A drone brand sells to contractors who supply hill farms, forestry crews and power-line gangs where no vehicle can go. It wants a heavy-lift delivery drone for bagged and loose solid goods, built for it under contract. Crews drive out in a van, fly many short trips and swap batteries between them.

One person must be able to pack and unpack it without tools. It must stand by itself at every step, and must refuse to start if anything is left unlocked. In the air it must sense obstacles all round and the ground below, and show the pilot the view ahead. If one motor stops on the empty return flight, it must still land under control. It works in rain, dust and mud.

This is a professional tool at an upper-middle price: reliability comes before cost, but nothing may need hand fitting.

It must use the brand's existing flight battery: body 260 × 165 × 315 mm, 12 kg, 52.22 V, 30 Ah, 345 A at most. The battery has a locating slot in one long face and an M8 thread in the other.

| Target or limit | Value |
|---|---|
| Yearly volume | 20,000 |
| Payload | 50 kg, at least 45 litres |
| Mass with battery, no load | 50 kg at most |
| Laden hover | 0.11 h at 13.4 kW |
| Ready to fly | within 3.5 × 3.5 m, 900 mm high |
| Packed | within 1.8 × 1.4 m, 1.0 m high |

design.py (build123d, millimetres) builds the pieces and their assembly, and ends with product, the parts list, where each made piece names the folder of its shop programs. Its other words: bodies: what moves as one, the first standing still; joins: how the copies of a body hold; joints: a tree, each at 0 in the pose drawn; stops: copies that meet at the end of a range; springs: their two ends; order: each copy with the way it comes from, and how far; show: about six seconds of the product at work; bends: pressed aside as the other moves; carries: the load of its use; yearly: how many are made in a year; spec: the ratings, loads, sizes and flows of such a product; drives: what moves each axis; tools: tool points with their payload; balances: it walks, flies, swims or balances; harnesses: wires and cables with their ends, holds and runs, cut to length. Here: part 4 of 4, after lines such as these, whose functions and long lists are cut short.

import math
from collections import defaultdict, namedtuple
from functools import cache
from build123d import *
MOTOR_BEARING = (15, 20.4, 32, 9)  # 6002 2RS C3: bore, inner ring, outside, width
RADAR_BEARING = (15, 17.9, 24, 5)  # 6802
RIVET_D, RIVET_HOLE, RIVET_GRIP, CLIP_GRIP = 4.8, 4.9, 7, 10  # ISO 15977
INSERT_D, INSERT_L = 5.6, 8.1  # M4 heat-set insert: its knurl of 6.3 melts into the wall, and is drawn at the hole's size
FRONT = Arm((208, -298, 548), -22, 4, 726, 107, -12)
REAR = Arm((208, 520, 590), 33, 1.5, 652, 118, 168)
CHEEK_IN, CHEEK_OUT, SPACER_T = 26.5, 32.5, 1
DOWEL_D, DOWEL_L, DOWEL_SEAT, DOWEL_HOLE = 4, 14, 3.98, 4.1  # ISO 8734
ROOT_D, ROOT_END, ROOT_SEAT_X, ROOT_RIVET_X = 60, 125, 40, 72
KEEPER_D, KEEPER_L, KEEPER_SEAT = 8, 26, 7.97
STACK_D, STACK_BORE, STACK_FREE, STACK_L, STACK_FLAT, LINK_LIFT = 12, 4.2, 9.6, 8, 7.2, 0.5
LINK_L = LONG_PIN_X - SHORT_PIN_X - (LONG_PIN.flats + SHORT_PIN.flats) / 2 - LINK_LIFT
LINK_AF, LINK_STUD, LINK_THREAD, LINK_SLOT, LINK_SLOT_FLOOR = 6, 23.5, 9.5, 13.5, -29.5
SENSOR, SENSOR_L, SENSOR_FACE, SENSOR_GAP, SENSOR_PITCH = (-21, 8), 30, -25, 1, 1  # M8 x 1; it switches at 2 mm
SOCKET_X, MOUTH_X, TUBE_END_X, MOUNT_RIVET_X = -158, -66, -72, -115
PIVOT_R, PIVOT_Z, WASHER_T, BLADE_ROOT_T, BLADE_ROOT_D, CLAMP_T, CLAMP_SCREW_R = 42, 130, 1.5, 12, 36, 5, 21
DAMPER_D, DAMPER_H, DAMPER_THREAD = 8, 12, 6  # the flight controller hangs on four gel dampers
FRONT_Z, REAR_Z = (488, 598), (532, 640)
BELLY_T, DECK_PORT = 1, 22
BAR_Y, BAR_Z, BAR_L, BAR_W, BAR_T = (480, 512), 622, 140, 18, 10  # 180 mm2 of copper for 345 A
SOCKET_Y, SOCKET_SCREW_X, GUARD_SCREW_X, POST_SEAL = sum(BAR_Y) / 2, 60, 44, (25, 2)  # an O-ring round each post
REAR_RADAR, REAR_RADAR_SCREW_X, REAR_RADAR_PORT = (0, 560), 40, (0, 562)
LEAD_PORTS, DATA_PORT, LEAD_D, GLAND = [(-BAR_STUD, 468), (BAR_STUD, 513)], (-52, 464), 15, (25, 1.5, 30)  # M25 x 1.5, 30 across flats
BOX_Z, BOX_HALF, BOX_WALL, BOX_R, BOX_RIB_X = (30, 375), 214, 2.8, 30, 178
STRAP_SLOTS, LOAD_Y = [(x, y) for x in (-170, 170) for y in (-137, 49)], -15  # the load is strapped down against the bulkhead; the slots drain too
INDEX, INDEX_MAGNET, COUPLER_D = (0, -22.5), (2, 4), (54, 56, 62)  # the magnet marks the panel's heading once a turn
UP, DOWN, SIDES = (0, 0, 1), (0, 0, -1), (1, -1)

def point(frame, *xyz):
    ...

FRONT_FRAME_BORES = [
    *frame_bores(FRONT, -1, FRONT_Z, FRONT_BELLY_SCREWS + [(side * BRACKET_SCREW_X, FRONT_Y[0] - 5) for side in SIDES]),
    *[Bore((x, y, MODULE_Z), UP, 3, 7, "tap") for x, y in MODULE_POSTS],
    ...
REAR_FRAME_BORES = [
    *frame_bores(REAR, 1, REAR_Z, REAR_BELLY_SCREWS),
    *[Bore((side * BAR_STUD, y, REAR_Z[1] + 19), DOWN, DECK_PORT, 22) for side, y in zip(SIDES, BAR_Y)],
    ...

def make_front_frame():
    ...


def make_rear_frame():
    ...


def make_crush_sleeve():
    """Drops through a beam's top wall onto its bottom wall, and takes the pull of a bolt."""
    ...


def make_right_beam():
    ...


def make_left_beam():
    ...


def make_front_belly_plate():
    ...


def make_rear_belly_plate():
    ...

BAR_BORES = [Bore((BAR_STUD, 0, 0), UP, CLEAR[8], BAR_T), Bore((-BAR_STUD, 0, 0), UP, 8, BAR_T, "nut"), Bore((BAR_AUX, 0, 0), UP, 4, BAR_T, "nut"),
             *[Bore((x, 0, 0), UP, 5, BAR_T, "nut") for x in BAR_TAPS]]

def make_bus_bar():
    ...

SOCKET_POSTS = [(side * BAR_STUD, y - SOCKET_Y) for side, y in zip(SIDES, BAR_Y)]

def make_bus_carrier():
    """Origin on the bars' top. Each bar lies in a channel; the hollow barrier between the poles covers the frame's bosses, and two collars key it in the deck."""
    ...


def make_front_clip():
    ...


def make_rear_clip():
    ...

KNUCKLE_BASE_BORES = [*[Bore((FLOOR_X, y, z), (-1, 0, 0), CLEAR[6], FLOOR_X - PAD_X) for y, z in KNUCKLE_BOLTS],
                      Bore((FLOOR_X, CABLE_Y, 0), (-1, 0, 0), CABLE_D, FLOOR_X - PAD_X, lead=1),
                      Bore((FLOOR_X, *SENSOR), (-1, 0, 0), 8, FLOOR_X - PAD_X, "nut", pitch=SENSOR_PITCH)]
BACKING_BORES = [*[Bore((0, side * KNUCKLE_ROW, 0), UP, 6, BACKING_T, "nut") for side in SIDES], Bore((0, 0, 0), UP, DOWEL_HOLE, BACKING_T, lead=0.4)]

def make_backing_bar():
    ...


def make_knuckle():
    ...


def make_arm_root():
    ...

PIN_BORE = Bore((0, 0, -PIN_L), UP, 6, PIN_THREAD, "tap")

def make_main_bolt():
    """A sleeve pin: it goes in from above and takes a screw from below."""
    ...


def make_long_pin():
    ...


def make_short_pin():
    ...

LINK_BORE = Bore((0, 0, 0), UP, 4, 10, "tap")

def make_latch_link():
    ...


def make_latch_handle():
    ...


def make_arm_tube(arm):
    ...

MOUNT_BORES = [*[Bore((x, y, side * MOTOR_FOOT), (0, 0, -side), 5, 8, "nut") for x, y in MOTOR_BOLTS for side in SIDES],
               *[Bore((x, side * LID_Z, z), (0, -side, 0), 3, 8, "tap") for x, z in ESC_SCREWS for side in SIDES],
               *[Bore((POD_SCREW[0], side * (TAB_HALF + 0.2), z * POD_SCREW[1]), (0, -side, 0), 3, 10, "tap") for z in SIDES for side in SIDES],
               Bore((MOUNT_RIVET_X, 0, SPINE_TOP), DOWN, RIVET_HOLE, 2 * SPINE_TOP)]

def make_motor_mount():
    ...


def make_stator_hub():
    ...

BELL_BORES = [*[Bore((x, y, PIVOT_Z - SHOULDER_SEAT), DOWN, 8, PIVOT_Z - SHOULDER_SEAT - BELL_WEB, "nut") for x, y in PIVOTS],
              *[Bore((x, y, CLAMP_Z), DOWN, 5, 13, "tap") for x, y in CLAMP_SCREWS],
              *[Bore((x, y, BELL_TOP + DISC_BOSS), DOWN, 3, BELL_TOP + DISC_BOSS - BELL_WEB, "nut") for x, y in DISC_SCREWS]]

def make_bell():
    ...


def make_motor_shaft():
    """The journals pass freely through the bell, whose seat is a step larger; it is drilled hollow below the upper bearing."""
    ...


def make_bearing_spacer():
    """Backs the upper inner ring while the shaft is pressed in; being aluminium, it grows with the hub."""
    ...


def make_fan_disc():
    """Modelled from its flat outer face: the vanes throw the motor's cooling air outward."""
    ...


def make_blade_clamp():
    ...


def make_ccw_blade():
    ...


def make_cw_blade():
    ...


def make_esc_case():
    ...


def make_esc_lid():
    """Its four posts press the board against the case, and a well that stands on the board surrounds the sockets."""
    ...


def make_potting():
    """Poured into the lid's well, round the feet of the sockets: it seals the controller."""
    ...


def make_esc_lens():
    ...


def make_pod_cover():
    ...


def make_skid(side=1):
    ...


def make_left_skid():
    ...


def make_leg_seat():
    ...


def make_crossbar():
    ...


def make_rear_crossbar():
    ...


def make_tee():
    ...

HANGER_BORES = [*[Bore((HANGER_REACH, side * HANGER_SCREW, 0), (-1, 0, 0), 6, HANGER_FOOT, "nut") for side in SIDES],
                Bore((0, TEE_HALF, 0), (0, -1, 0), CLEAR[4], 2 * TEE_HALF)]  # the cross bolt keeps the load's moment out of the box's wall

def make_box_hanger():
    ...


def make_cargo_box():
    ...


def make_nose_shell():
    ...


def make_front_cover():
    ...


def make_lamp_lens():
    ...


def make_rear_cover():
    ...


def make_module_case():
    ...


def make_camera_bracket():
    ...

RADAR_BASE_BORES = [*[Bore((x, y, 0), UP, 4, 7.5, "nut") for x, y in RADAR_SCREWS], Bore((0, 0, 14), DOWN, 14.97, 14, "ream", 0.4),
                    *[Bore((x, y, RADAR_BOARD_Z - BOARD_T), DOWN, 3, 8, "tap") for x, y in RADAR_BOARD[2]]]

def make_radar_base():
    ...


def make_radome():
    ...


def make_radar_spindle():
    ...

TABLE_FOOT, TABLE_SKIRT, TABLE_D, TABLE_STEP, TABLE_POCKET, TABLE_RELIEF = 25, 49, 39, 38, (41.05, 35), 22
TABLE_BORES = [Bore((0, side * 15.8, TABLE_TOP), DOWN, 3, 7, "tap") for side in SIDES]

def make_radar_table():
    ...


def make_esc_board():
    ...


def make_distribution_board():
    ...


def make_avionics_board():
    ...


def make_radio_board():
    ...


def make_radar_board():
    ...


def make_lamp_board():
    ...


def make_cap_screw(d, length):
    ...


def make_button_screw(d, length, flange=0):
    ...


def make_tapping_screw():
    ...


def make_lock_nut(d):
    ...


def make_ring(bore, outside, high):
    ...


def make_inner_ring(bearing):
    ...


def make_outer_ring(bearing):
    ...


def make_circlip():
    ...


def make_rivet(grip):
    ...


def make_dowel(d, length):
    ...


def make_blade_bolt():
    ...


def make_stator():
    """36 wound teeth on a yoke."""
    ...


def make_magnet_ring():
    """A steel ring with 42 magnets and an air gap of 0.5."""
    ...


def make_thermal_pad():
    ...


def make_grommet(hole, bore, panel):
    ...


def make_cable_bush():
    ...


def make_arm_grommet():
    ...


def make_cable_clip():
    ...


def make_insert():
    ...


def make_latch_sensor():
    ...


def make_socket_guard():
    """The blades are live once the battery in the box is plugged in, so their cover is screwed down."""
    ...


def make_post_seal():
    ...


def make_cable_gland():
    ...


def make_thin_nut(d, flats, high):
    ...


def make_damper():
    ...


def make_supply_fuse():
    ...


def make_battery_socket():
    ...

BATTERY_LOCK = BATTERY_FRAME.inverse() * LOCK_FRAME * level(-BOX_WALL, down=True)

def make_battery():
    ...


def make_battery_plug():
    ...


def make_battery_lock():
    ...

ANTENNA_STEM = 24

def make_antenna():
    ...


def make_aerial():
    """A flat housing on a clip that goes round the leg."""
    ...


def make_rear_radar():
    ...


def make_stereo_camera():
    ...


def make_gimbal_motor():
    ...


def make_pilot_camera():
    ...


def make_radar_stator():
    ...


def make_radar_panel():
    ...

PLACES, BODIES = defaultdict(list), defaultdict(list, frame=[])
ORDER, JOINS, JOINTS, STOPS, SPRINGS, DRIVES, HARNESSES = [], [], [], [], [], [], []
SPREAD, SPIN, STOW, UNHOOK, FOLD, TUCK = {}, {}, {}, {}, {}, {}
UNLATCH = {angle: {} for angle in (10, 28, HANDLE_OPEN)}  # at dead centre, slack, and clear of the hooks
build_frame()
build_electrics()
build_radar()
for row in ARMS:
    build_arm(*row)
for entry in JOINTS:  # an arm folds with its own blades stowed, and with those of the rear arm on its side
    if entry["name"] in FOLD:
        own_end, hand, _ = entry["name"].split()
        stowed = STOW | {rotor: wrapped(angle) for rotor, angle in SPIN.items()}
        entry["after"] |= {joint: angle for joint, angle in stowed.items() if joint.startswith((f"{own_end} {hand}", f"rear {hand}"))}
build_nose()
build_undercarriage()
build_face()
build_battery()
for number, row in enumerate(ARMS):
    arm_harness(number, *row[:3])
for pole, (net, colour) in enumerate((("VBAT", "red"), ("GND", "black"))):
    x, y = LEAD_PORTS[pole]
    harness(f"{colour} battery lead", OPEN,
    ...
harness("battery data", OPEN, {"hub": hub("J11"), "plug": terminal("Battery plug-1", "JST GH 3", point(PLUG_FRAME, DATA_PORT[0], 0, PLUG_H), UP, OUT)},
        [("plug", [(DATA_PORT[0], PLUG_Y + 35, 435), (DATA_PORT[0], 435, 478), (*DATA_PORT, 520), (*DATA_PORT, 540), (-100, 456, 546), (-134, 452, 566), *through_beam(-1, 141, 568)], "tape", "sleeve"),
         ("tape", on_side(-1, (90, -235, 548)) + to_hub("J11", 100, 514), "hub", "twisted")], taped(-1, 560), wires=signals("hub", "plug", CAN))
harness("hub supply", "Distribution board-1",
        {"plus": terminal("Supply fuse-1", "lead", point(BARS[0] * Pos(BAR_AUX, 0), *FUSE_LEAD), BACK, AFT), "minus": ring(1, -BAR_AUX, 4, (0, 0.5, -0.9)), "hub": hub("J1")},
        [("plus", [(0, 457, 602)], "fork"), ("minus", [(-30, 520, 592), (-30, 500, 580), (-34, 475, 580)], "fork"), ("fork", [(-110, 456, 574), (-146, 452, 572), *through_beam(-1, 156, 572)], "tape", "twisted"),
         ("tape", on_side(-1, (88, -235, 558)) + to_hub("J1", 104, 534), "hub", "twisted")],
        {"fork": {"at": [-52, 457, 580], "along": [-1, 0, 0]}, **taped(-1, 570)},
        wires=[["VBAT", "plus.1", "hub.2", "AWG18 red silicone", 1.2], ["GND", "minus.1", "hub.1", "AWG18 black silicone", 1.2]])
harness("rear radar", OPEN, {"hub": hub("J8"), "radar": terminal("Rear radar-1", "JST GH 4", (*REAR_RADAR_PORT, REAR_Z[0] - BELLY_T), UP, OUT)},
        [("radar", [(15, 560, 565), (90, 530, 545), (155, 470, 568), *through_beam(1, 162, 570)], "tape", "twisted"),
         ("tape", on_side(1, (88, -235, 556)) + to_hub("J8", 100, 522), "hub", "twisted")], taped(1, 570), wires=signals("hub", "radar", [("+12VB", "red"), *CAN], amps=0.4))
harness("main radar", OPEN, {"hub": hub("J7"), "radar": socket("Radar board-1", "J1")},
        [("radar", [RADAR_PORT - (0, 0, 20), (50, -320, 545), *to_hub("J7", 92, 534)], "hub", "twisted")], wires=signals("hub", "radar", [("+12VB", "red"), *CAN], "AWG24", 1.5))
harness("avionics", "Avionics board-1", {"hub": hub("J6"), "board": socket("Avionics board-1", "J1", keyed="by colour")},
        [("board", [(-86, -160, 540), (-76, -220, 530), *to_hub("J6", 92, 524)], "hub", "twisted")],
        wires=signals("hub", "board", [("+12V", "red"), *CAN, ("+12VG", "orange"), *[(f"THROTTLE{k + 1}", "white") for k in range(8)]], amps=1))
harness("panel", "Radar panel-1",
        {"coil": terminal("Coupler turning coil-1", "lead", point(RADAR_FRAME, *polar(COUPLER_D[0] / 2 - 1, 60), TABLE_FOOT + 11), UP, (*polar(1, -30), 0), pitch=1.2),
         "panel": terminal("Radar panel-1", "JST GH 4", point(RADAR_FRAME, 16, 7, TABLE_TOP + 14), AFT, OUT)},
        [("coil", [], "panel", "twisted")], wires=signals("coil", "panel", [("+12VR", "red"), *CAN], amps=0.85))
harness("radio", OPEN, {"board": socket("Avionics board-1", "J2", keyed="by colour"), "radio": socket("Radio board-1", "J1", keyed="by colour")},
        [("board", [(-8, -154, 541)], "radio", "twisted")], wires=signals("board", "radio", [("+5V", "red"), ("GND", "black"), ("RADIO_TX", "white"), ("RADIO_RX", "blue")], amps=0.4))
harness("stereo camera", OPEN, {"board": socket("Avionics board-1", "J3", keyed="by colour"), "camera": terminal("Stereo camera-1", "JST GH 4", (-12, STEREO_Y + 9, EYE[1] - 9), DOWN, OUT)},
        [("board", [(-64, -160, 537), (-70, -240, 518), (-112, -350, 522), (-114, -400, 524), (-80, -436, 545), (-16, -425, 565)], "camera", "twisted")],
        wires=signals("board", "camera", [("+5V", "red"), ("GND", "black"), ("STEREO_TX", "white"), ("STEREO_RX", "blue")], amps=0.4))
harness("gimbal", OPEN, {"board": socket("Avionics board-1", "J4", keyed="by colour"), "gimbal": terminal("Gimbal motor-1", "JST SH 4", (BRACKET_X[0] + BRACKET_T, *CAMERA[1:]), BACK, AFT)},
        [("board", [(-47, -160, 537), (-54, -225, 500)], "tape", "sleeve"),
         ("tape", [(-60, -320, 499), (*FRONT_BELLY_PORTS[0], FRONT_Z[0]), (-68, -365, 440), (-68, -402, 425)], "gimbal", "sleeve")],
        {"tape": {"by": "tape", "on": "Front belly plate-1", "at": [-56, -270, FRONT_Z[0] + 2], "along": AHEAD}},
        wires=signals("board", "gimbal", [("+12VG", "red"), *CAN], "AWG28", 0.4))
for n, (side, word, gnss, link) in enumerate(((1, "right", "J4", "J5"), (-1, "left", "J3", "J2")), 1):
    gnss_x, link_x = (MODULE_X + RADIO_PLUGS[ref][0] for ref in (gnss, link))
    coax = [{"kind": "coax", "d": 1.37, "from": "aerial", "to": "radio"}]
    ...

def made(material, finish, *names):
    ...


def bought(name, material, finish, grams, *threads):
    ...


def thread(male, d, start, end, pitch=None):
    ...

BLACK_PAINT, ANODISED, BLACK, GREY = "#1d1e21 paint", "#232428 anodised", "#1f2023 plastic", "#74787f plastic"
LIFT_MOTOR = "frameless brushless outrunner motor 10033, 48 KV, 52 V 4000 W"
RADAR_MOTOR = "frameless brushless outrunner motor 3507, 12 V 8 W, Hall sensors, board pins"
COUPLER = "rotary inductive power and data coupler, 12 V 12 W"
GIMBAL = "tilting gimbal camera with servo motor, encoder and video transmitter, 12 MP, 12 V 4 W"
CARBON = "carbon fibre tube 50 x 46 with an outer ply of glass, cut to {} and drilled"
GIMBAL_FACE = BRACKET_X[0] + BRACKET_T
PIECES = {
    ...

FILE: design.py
    **made("PA6-GF30", "#26272b plastic", "CCW blade", "CW blade"),
    **made("PA6-GF30", BLACK, "Fan disc", "ESC lid", "Pod cover"),
    **made("PA6-GF30 V0", BLACK, "Bus carrier"),
    **made("TPU", BLACK, "Front clip", "Rear clip"),  # 74 Shore D
    **made("PP", "#17181a plastic", "Cargo box"),
    **made("ASA", GREY, "Nose shell", "Front cover", "Rear cover"),
    **made("ASA", "#8b8f96 plastic", "Radome"),
    **made("PC", "clear", "ESC lens", "Lamp lens"),
    **made("FR4", "green", "ESC board", "Distribution board", "Avionics board", "Radio board", "Radar board", "Lamp board"),
    "Front tube": bought(CARBON.format(FRONT.length + TUBE_END_X - ROOT_SEAT_X), "carbon fibre", "#202124 plastic", 287),
    "Rear tube": bought(CARBON.format(REAR.length + TUBE_END_X - ROOT_SEAT_X), "carbon fibre", "#202124 plastic", 252),
    "Stator": bought(LIFT_MOTOR, "laminated silicon steel", "copper", 680),
    "Magnet ring": bought(LIFT_MOTOR, "steel ring with neodymium magnets", BLACK_PAINT, 300),
    "Radar stator": bought(RADAR_MOTOR, "laminated silicon steel", "copper", 34),
    "Radar magnet ring": bought(RADAR_MOTOR, "steel ring with neodymium magnets", "nickel", 18),
    "Coupler fixed coil": bought(COUPLER, "ferrite", BLACK, 30),
    "Coupler turning coil": bought(COUPLER, "ferrite", "copper", 16),
    "Radar panel": bought("24 GHz phased-array radar panel, 12 V 10 W", "aluminium", "gold", 160),
    "Rear radar": bought("rear and downward radar module, 12 V 4 W", "PC", "#55575d plastic", 260,
                         *[thread(False, 4, (side * REAR_RADAR_SCREW_X, 0, 0), (side * REAR_RADAR_SCREW_X, 0, -10)) for side in SIDES]),
    "Stereo camera": bought("stereo camera module, 128 mm base, 5 V 2 W", "aluminium", "#0c0c0e plastic", 45),
    "Gimbal motor": bought(GIMBAL, "aluminium", BLACK_PAINT, 35, *[thread(False, 3, (GIMBAL_FACE, side * 10, 0), (GIMBAL_FACE + 7, side * 10, 0)) for side in SIDES]),
    "Pilot camera": bought(GIMBAL, "aluminium", "#34363a paint", 55),
    "Positioning antenna": bought("RTK GNSS helical antenna, M12 stud", "ASA", "#9a9da3 plastic", 45, thread(True, 12, (0, 0, 0), (0, 0, -ANTENNA_STEM))),
    "Radio aerial": bought("2.4 GHz aerial with a clip for 28 mm tube", "ASA", BLACK, 30),
    "Latch sensor": bought("inductive proximity sensor M8 x 1 x 30, flush, 2 mm on all metals, 12 V", "stainless steel", "stainless steel", 9,
                           thread(True, 8, (0, 0, 0), (0, 0, -SENSOR_L), SENSOR_PITCH)),
    "Sensor nut": bought("thin nut M8 x 1, ISO 8675", "stainless steel", "stainless steel", 3, thread(False, 8, (0, 0, 0), (0, 0, 4), SENSOR_PITCH)),
    "Socket guard": bought("screw-on cover with sealing lip, for a blade battery connector", "PC", "clear", 16),
    "Post seal": bought("O-ring 25 x 2", "rubber EPDM", "black rubber", 0.3),
    "Damper": bought("silicone gel vibration damper 8 x 12, M3 male and female, 0.2 N/mm", "silicone", "grey rubber", 1.5,
                     thread(True, 3, (0, 0, 0), (0, 0, -DAMPER_THREAD)), thread(False, 3, (0, 0, DAMPER_H), (0, 0, DAMPER_H - DAMPER_THREAD))),
    "Potting": bought("two-part polyurethane potting resin, poured", "polyurethane", "black rubber", 2.2),
    "Index magnet": bought("neodymium magnet 2 x 4, N42", "neodymium", "nickel", 0.1),
    "Latch spring": bought(f"disc spring stack, 12 discs 12 x 4.2 x 0.6 in nested pairs, free length {STACK_FREE}, 600 N/mm", "stainless spring steel 301", "stainless steel", 5.6),
    "Dowel": bought("hardened dowel pin ISO 8734 4 m6 x 14, C1", "stainless steel 420", "stainless steel", 1.4),
    "Supply fuse": bought("fuse holder with an M4 tab and a 5 A, 80 V blade fuse", "PA6", BLACK, 8),
    "Battery": bought("lithium flight battery 14S 52.22 V 30 Ah, 345 A, with protection, fuse, thermistor, precharge and power switch", "PC", "#2b2c30 plastic", 12000,
                      thread(False, 8, BATTERY_LOCK.position, point(BATTERY_LOCK, 0, 0, 20))),
    "Battery socket": bought("blade battery connector, 60 V 350 A, M8 posts", "PA6-GF30", "#8d8f92 plastic", 190,
                             *[thread(False, 8, (x, y, BAR_Z + BAR_T - REAR_Z[1]), (x, y, 6)) for x, y in SOCKET_POSTS],
                             *[thread(False, 3, (side * GUARD_SCREW_X, 0, 21), (side * GUARD_SCREW_X, 0, 13)) for side in SIDES]),
    "Battery plug": bought("blade battery plug, 60 V 350 A, with data contacts", "PA6-GF30", BLACK, 170),
    "Battery lock": bought("star knob 40, M8 x 16", "PA6", BLACK, 22, thread(True, 8, (0, 0, 0), (0, 0, -16))),
    "Thermal pad": bought("thermal pad 36 x 40 x 1.5, 5 W/mK", "silicone", "grey rubber", 6),
    "Arm grommet": bought("rubber grommet for a 42 mm hole, bore 13", "rubber EPDM", "black rubber", 12),
    "Cable clip": bought("nylon P-clip for a 13 mm bundle, M4", "PA6", BLACK, 1),
    "Cable bush": bought("push-in rubber cable bush for a 10 mm hole, bore 8.4", "rubber EPDM", "black rubber", 0.2),
    "Belly grommet": bought("rubber grommet for a 20 mm hole, 20 x 15, 1 mm panel", "rubber EPDM", "black rubber", 1.5),
    "Cable gland": bought("nylon cable gland M25 x 1.5, IP68, for 13 to 18 mm", "PA6", BLACK, 18, thread(True, GLAND[0], (0, 0, 0), (0, 0, 9), GLAND[1])),
    "Gland nut": bought("nylon lock nut M25 x 1.5", "PA6", BLACK, 3, thread(False, GLAND[0], (0, 0, 0), (0, 0, 6), GLAND[1])),
    "Blade washer": bought("PTFE-faced rubber washer 10.2 x 35 x 1.7", "rubber EPDM", "#55565a plastic", 2.2),  # squeezed to 1.5: 1 N m of friction on a blade
    "Hinge spacer": bought("acetal washer 10.2 x 20 x 1", "acetal (POM)", BLACK, 0.3),
    "Blade bolt": bought("shoulder screw 10 x 25, M8, ISO 7379, 12.9", "alloy steel 12.9", "blackened steel", 29.7, thread(True, 8, (0, 0, -2.8), (0, 0, -13))),
    "Circlip": {**bought("shaft circlip DIN 471 15 x 1, groove 14.3 x 1.1", "spring steel", "blackened spring steel", 0.7), "flexible": True},
    "Rivet": {**bought("sealed blind rivet 4.8 x 12, dome, stainless A2, grip 6 to 8", "stainless steel 304", "stainless steel", 1.8), "set": True},
    "Clip rivet": {**bought("blind rivet 4.8 x 16, dome, aluminium, grip 8 to 12", "aluminium AlMg3.5", "aluminium", 1.6), "set": True},
    **{f"Flange screw M6x{long}": bought(f"flanged button screw M6 x {long}, stainless", "stainless steel", "stainless steel", grams, thread(True, 6, (0, 0, 0), (0, 0, -long)))
       for long, grams in ((10, 4.7), (12, 4.6))},
    "Keeper pin": bought("hardened dowel pin ISO 8734 8 m6 x 26, C1", "stainless steel 420", "stainless steel", 10),

    "Insert M4": bought("knurled heat-set insert M4 x 8.1, for a 5.6 hole", "brass", "brass", 1, thread(False, 4, (0, 0, 0), (0, 0, -INSERT_L))),
    "Tapping screw": {"bought": "TAPPING 2.9x9.5"},
    **{f"{use} bearing {ring} ring": {"bought": f"BEARING {number}"} for use, number in (("Motor", 6002), ("Radar", 6802)) for ring in ("inner", "outer")},
    **{name: {"bought": name.replace(kind, standard)} for name in PLACES
       for kind, standard in (("Screw", "ISO4762"), ("Button screw", "ISO7380"), ("Nut", "ISO10511")) if name.startswith(kind)},
}
TAPPED = {"Front frame": FRONT_FRAME_BORES, "Rear frame": REAR_FRAME_BORES, "Bus bar": BAR_BORES,
          "Knuckle": KNUCKLE_BASE_BORES, "Main bolt": [PIN_BORE], "Backing bar": BACKING_BORES, "Latch link": [LINK_BORE], "Motor mount": MOUNT_BORES,
          "Bell": BELL_BORES, "Box hanger": HANGER_BORES, "Radar base": RADAR_BASE_BORES, "Radar table": TABLE_BORES}
for piece, bores in TAPPED.items():
    PIECES[piece]["threads"] = [thread(False, bore.d, bore.at, Vector(bore.at) + Vector(bore.along) * bore.depth, bore.pitch) for bore in bores if bore.kind in ("tap", "nut")]
PIECES["Latch link"]["threads"].append(thread(True, 4, (0, 0, LINK_L + LINK_STUD - LINK_THREAD), (0, 0, LINK_L + LINK_STUD)))

if __name__ == "__main__":
    def copies(piece, shape):
        return [at * shape for at in PLACES[piece]]

    assembly = Compound(children=[
        *copies("Front frame", make_front_frame()),  # Front frame
        *copies("Right beam", make_right_beam()),  # Right beam
        *copies("Crush sleeve", make_crush_sleeve()),  # Crush sleeve
        *copies("Left beam", make_left_beam()),  # Left beam
        *copies("Rear frame", make_rear_frame()),  # Rear frame
        *copies("Screw M6x65", make_cap_screw(6, 65)),  # Screw M6x65
        *copies("Nut M6", make_lock_nut(6)),  # Nut M6
        *copies("Front clip", make_front_clip()),  # Front clip
        *copies("Clip rivet", make_rivet(CLIP_GRIP)),  # Clip rivet
        *copies("Rear clip", make_rear_clip()),  # Rear clip
        *copies("Battery socket", make_battery_socket()),  # Battery socket
        *copies("Post seal", make_post_seal()),  # Post seal
        *copies("Socket guard", make_socket_guard()),  # Socket guard
        *copies("Bus carrier", make_bus_carrier()),  # Bus carrier
        *copies("Damper", make_damper()),  # Damper
        *copies("Screw M4x16", make_cap_screw(4, 16)),  # Screw M4x16
        *copies("Bus bar", make_bus_bar()),  # Bus bar
        *copies("Screw M8x20", make_cap_screw(8, 20)),  # Screw M8x20
        *copies("Screw M8x12", make_cap_screw(8, 12)),  # Screw M8x12
        *copies("Screw M5x8", make_cap_screw(5, 8)),  # Screw M5x8
        *copies("Supply fuse", make_supply_fuse()),  # Supply fuse
        *copies("Screw M4x8", make_cap_screw(4, 8)),  # Screw M4x8
        *copies("Distribution board", make_distribution_board()),  # Distribution board
        *copies("Screw M3x8", make_cap_screw(3, 8)),  # Screw M3x8
        *copies("Radio board", make_radio_board()),  # Radio board
        *copies("Module case", make_module_case()),  # Module case
        *copies("Screw M3x10", make_cap_screw(3, 10)),  # Screw M3x10
        *copies("Avionics board", make_avionics_board()),  # Avionics board
        *copies("Rear cover", make_rear_cover()),  # Rear cover
        *copies("Button screw M4x10", make_button_screw(4, 10)),  # Button screw M4x10
        *copies("Positioning antenna", make_antenna()),  # Positioning antenna
        *copies("Radar base", make_radar_base()),  # Radar base
        *copies("Radar board", make_radar_board()),  # Radar board
        *copies("Radar stator", make_radar_stator()),  # Radar stator
        *copies("Coupler fixed coil", make_ring(*COUPLER_D[1:], 17)),  # Coupler fixed coil
        *copies("Radar spindle", make_radar_spindle()),  # Radar spindle
        *copies("Radar table", make_radar_table()),  # Radar table
        *copies("Radar magnet ring", make_ring(36, 41, 9)),  # Radar magnet ring
        *copies("Coupler turning coil", make_ring(TABLE_SKIRT + 0.06, COUPLER_D[0], 11)),  # Coupler turning coil
        *copies("Index magnet", make_dowel(*INDEX_MAGNET)),  # Index magnet
        *copies("Radar bearing inner ring", make_inner_ring(RADAR_BEARING)),  # Radar bearing inner ring
        *copies("Radar bearing outer ring", make_outer_ring(RADAR_BEARING)),  # Radar bearing outer ring
        *copies("Circlip", make_circlip()),  # Circlip
        *copies("Radar panel", make_radar_panel()),  # Radar panel
        *copies("Radome", make_radome()),  # Radome
        *copies("Screw M4x10", make_cap_screw(4, 10)),  # Screw M4x10
        *copies("Motor mount", make_motor_mount()),  # Motor mount
        *copies("Arm grommet", make_arm_grommet()),  # Arm grommet
        *copies("Front tube", make_arm_tube(FRONT)),  # Front tube
        *copies("Arm root", make_arm_root()),  # Arm root
        *copies("Rivet", make_rivet(RIVET_GRIP)),  # Rivet
        *copies("ESC case", make_esc_case()),  # ESC case
        *copies("Thermal pad", make_thermal_pad()),  # Thermal pad
        *copies("ESC board", make_esc_board()),  # ESC board
        *copies("ESC lid", make_esc_lid()),  # ESC lid
        *copies("Potting", make_potting()),  # Potting
        *copies("ESC lens", make_esc_lens()),  # ESC lens
        *copies("Screw M3x30", make_cap_screw(3, 30)),  # Screw M3x30
        *copies("Stator hub", make_stator_hub()),  # Stator hub
        *copies("Motor bearing inner ring", make_inner_ring(MOTOR_BEARING)),  # Motor bearing inner ring
        *copies("Motor bearing outer ring", make_outer_ring(MOTOR_BEARING)),  # Motor bearing outer ring
        *copies("Stator", make_stator()),  # Stator
        *copies("Bell", make_bell()),  # Bell
        *copies("Magnet ring", make_magnet_ring()),  # Magnet ring
        *copies("Motor shaft", make_motor_shaft()),  # Motor shaft
        *copies("Bearing spacer", make_bearing_spacer()),  # Bearing spacer
        *copies("Screw M5x14", make_cap_screw(5, 14)),  # Screw M5x14
        *copies("Long pin", make_long_pin()),  # Long pin
        *copies("Latch link", make_latch_link()),  # Latch link
        *copies("Latch handle", make_latch_handle()),  # Latch handle
        *copies("Short pin", make_short_pin()),  # Short pin
        *copies("Screw M4x12", make_cap_screw(4, 12)),  # Screw M4x12
        *copies("Knuckle", make_knuckle()),  # Knuckle
        *copies("Latch sensor", make_latch_sensor()),  # Latch sensor
        *copies("Sensor nut", make_thin_nut(8, 13, 4)),  # Sensor nut
        *copies("Hinge spacer", make_ring(10.2, 20, SPACER_T)),  # Hinge spacer
        *copies("Main bolt", make_main_bolt()),  # Main bolt
        *copies("Flange screw M6x12", make_button_screw(6, 12, flange=13.6)),  # Flange screw M6x12
        *copies("Keeper pin", make_dowel(KEEPER_D, KEEPER_L)),  # Keeper pin
        *copies("Latch spring", make_ring(STACK_BORE, STACK_D, STACK_L)),  # Latch spring
        *copies("Dowel", make_dowel(DOWEL_D, DOWEL_L)),  # Dowel
        *copies("Backing bar", make_backing_bar()),  # Backing bar
        *copies("Screw M6x22", make_cap_screw(6, 22)),  # Screw M6x22
        *copies("Cable clip", make_cable_clip()),  # Cable clip
        *copies("Pod cover", make_pod_cover()),  # Pod cover
        *copies("Fan disc", make_fan_disc()),  # Fan disc
        *copies("Blade washer", make_ring(10.2, 35, WASHER_T)),  # Blade washer
        *copies("CCW blade", make_ccw_blade()),  # CCW blade
        *copies("Blade clamp", make_blade_clamp()),  # Blade clamp
        *copies("Screw M5x16", make_cap_screw(5, 16)),  # Screw M5x16
        *copies("Blade bolt", make_blade_bolt()),  # Blade bolt
        *copies("CW blade", make_cw_blade()),  # CW blade
        *copies("Rear tube", make_arm_tube(REAR)),  # Rear tube
        *copies("Nose shell", make_nose_shell()),  # Nose shell
        *copies("Insert M4", make_insert()),  # Insert M4
        *copies("Stereo camera", make_stereo_camera()),  # Stereo camera
        *copies("Tapping screw", make_tapping_screw()),  # Tapping screw
        *copies("Front belly plate", make_front_belly_plate()),  # Front belly plate
        *copies("Screw M4x6", make_cap_screw(4, 6)),  # Screw M4x6
        *copies("Belly grommet", make_grommet(20, 15, BELLY_T)),  # Belly grommet
        *copies("Rear belly plate", make_rear_belly_plate()),  # Rear belly plate
        *copies("Rear radar", make_rear_radar()),  # Rear radar
        *copies("Cable gland", make_cable_gland()),  # Cable gland
        *copies("Gland nut", make_thin_nut(GLAND[0], GLAND[2], 6)),  # Gland nut
        *copies("Camera bracket", make_camera_bracket()),  # Camera bracket
        *copies("Gimbal motor", make_gimbal_motor()),  # Gimbal motor
        *copies("Pilot camera", make_pilot_camera()),  # Pilot camera
        *copies("Cable bush", make_cable_bush()),  # Cable bush
        *copies("Skid", make_skid()),  # Skid
        *copies("Left skid", make_left_skid()),  # Left skid
        *copies("Tee", make_tee()),  # Tee
        *copies("Screw M4x35", make_cap_screw(4, 35)),  # Screw M4x35
        *copies("Nut M4", make_lock_nut(4)),  # Nut M4
        *copies("Radio aerial", make_aerial()),  # Radio aerial
        *copies("Leg seat", make_leg_seat()),  # Leg seat
        *copies("Screw M6x14", make_cap_screw(6, 14)),  # Screw M6x14
        *copies("Crossbar", make_crossbar()),  # Crossbar
        *copies("Rear crossbar", make_rear_crossbar()),  # Rear crossbar
        *copies("Screw M4x45", make_cap_screw(4, 45)),  # Screw M4x45
        *copies("Box hanger", make_box_hanger()),  # Box hanger
        *copies("Cargo box", make_cargo_box()),  # Cargo box
        *copies("Flange screw M6x10", make_button_screw(6, 10, flange=16)),  # Flange screw M6x10
        *copies("Front cover", make_front_cover()),  # Front cover
        *copies("Lamp lens", make_lamp_lens()),  # Lamp lens
        *copies("Lamp board", make_lamp_board()),  # Lamp board
        *copies("Battery", make_battery()),  # Battery
        *copies("Battery lock", make_battery_lock()),  # Battery lock
        *copies("Battery plug", make_battery_plug()),  # Battery plug
    ])

product = {
    "name": "Coaxial eight-rotor folding heavy-lift drone",
    "yearly": 20000,
    "pieces": PIECES,
    "bodies": BODIES,
    "joins": JOINS,
    "joints": sorted(JOINTS, key=lambda joint: joint["on"] != "frame"),
    "stops": STOPS,
    "springs": SPRINGS,
    "bends": [[f"{end} clip-{n}", f"{end} tube-{n}"] for end in ("Front", "Rear") for n in (1, 2)],
    "drives": DRIVES,
    "tools": [{"on": "Cargo box-1", "at": [0, LOAD_Y, BOX_Z[0] + BOX_WALL], "payload_kg": 50}],
    "balances": True,
    "carries": [{"on": ["Cargo box-1"], "newtons": 490}],
    "harnesses": HARNESSES,
    "order": ORDER,
    "show": [{"move": SPREAD | {"camera": 75}, "seconds": 0.8},
             {"light": True, "seconds": 0.3},
             {"move": SPIN | {"radar": 720, "camera": -20}, "seconds": 2, "steady": True},
             {"move": STOW, "seconds": 0.5},
             *[{"move": move, "seconds": 0.15} for move in UNLATCH.values()],
             {"move": UNHOOK, "seconds": 0.3},
             *[{"move": {joint: angle for joint, angle in FOLD.items() if joint.startswith(end)}, "seconds": 0.9} for end in ("front", "rear")],
             {"move": TUCK, "seconds": 0.4}],
    "spec": {"grams": 50000, "size": [None, None, 780], "volts": 52.22, "watts": 13400, "run_hours": 0.11},
}
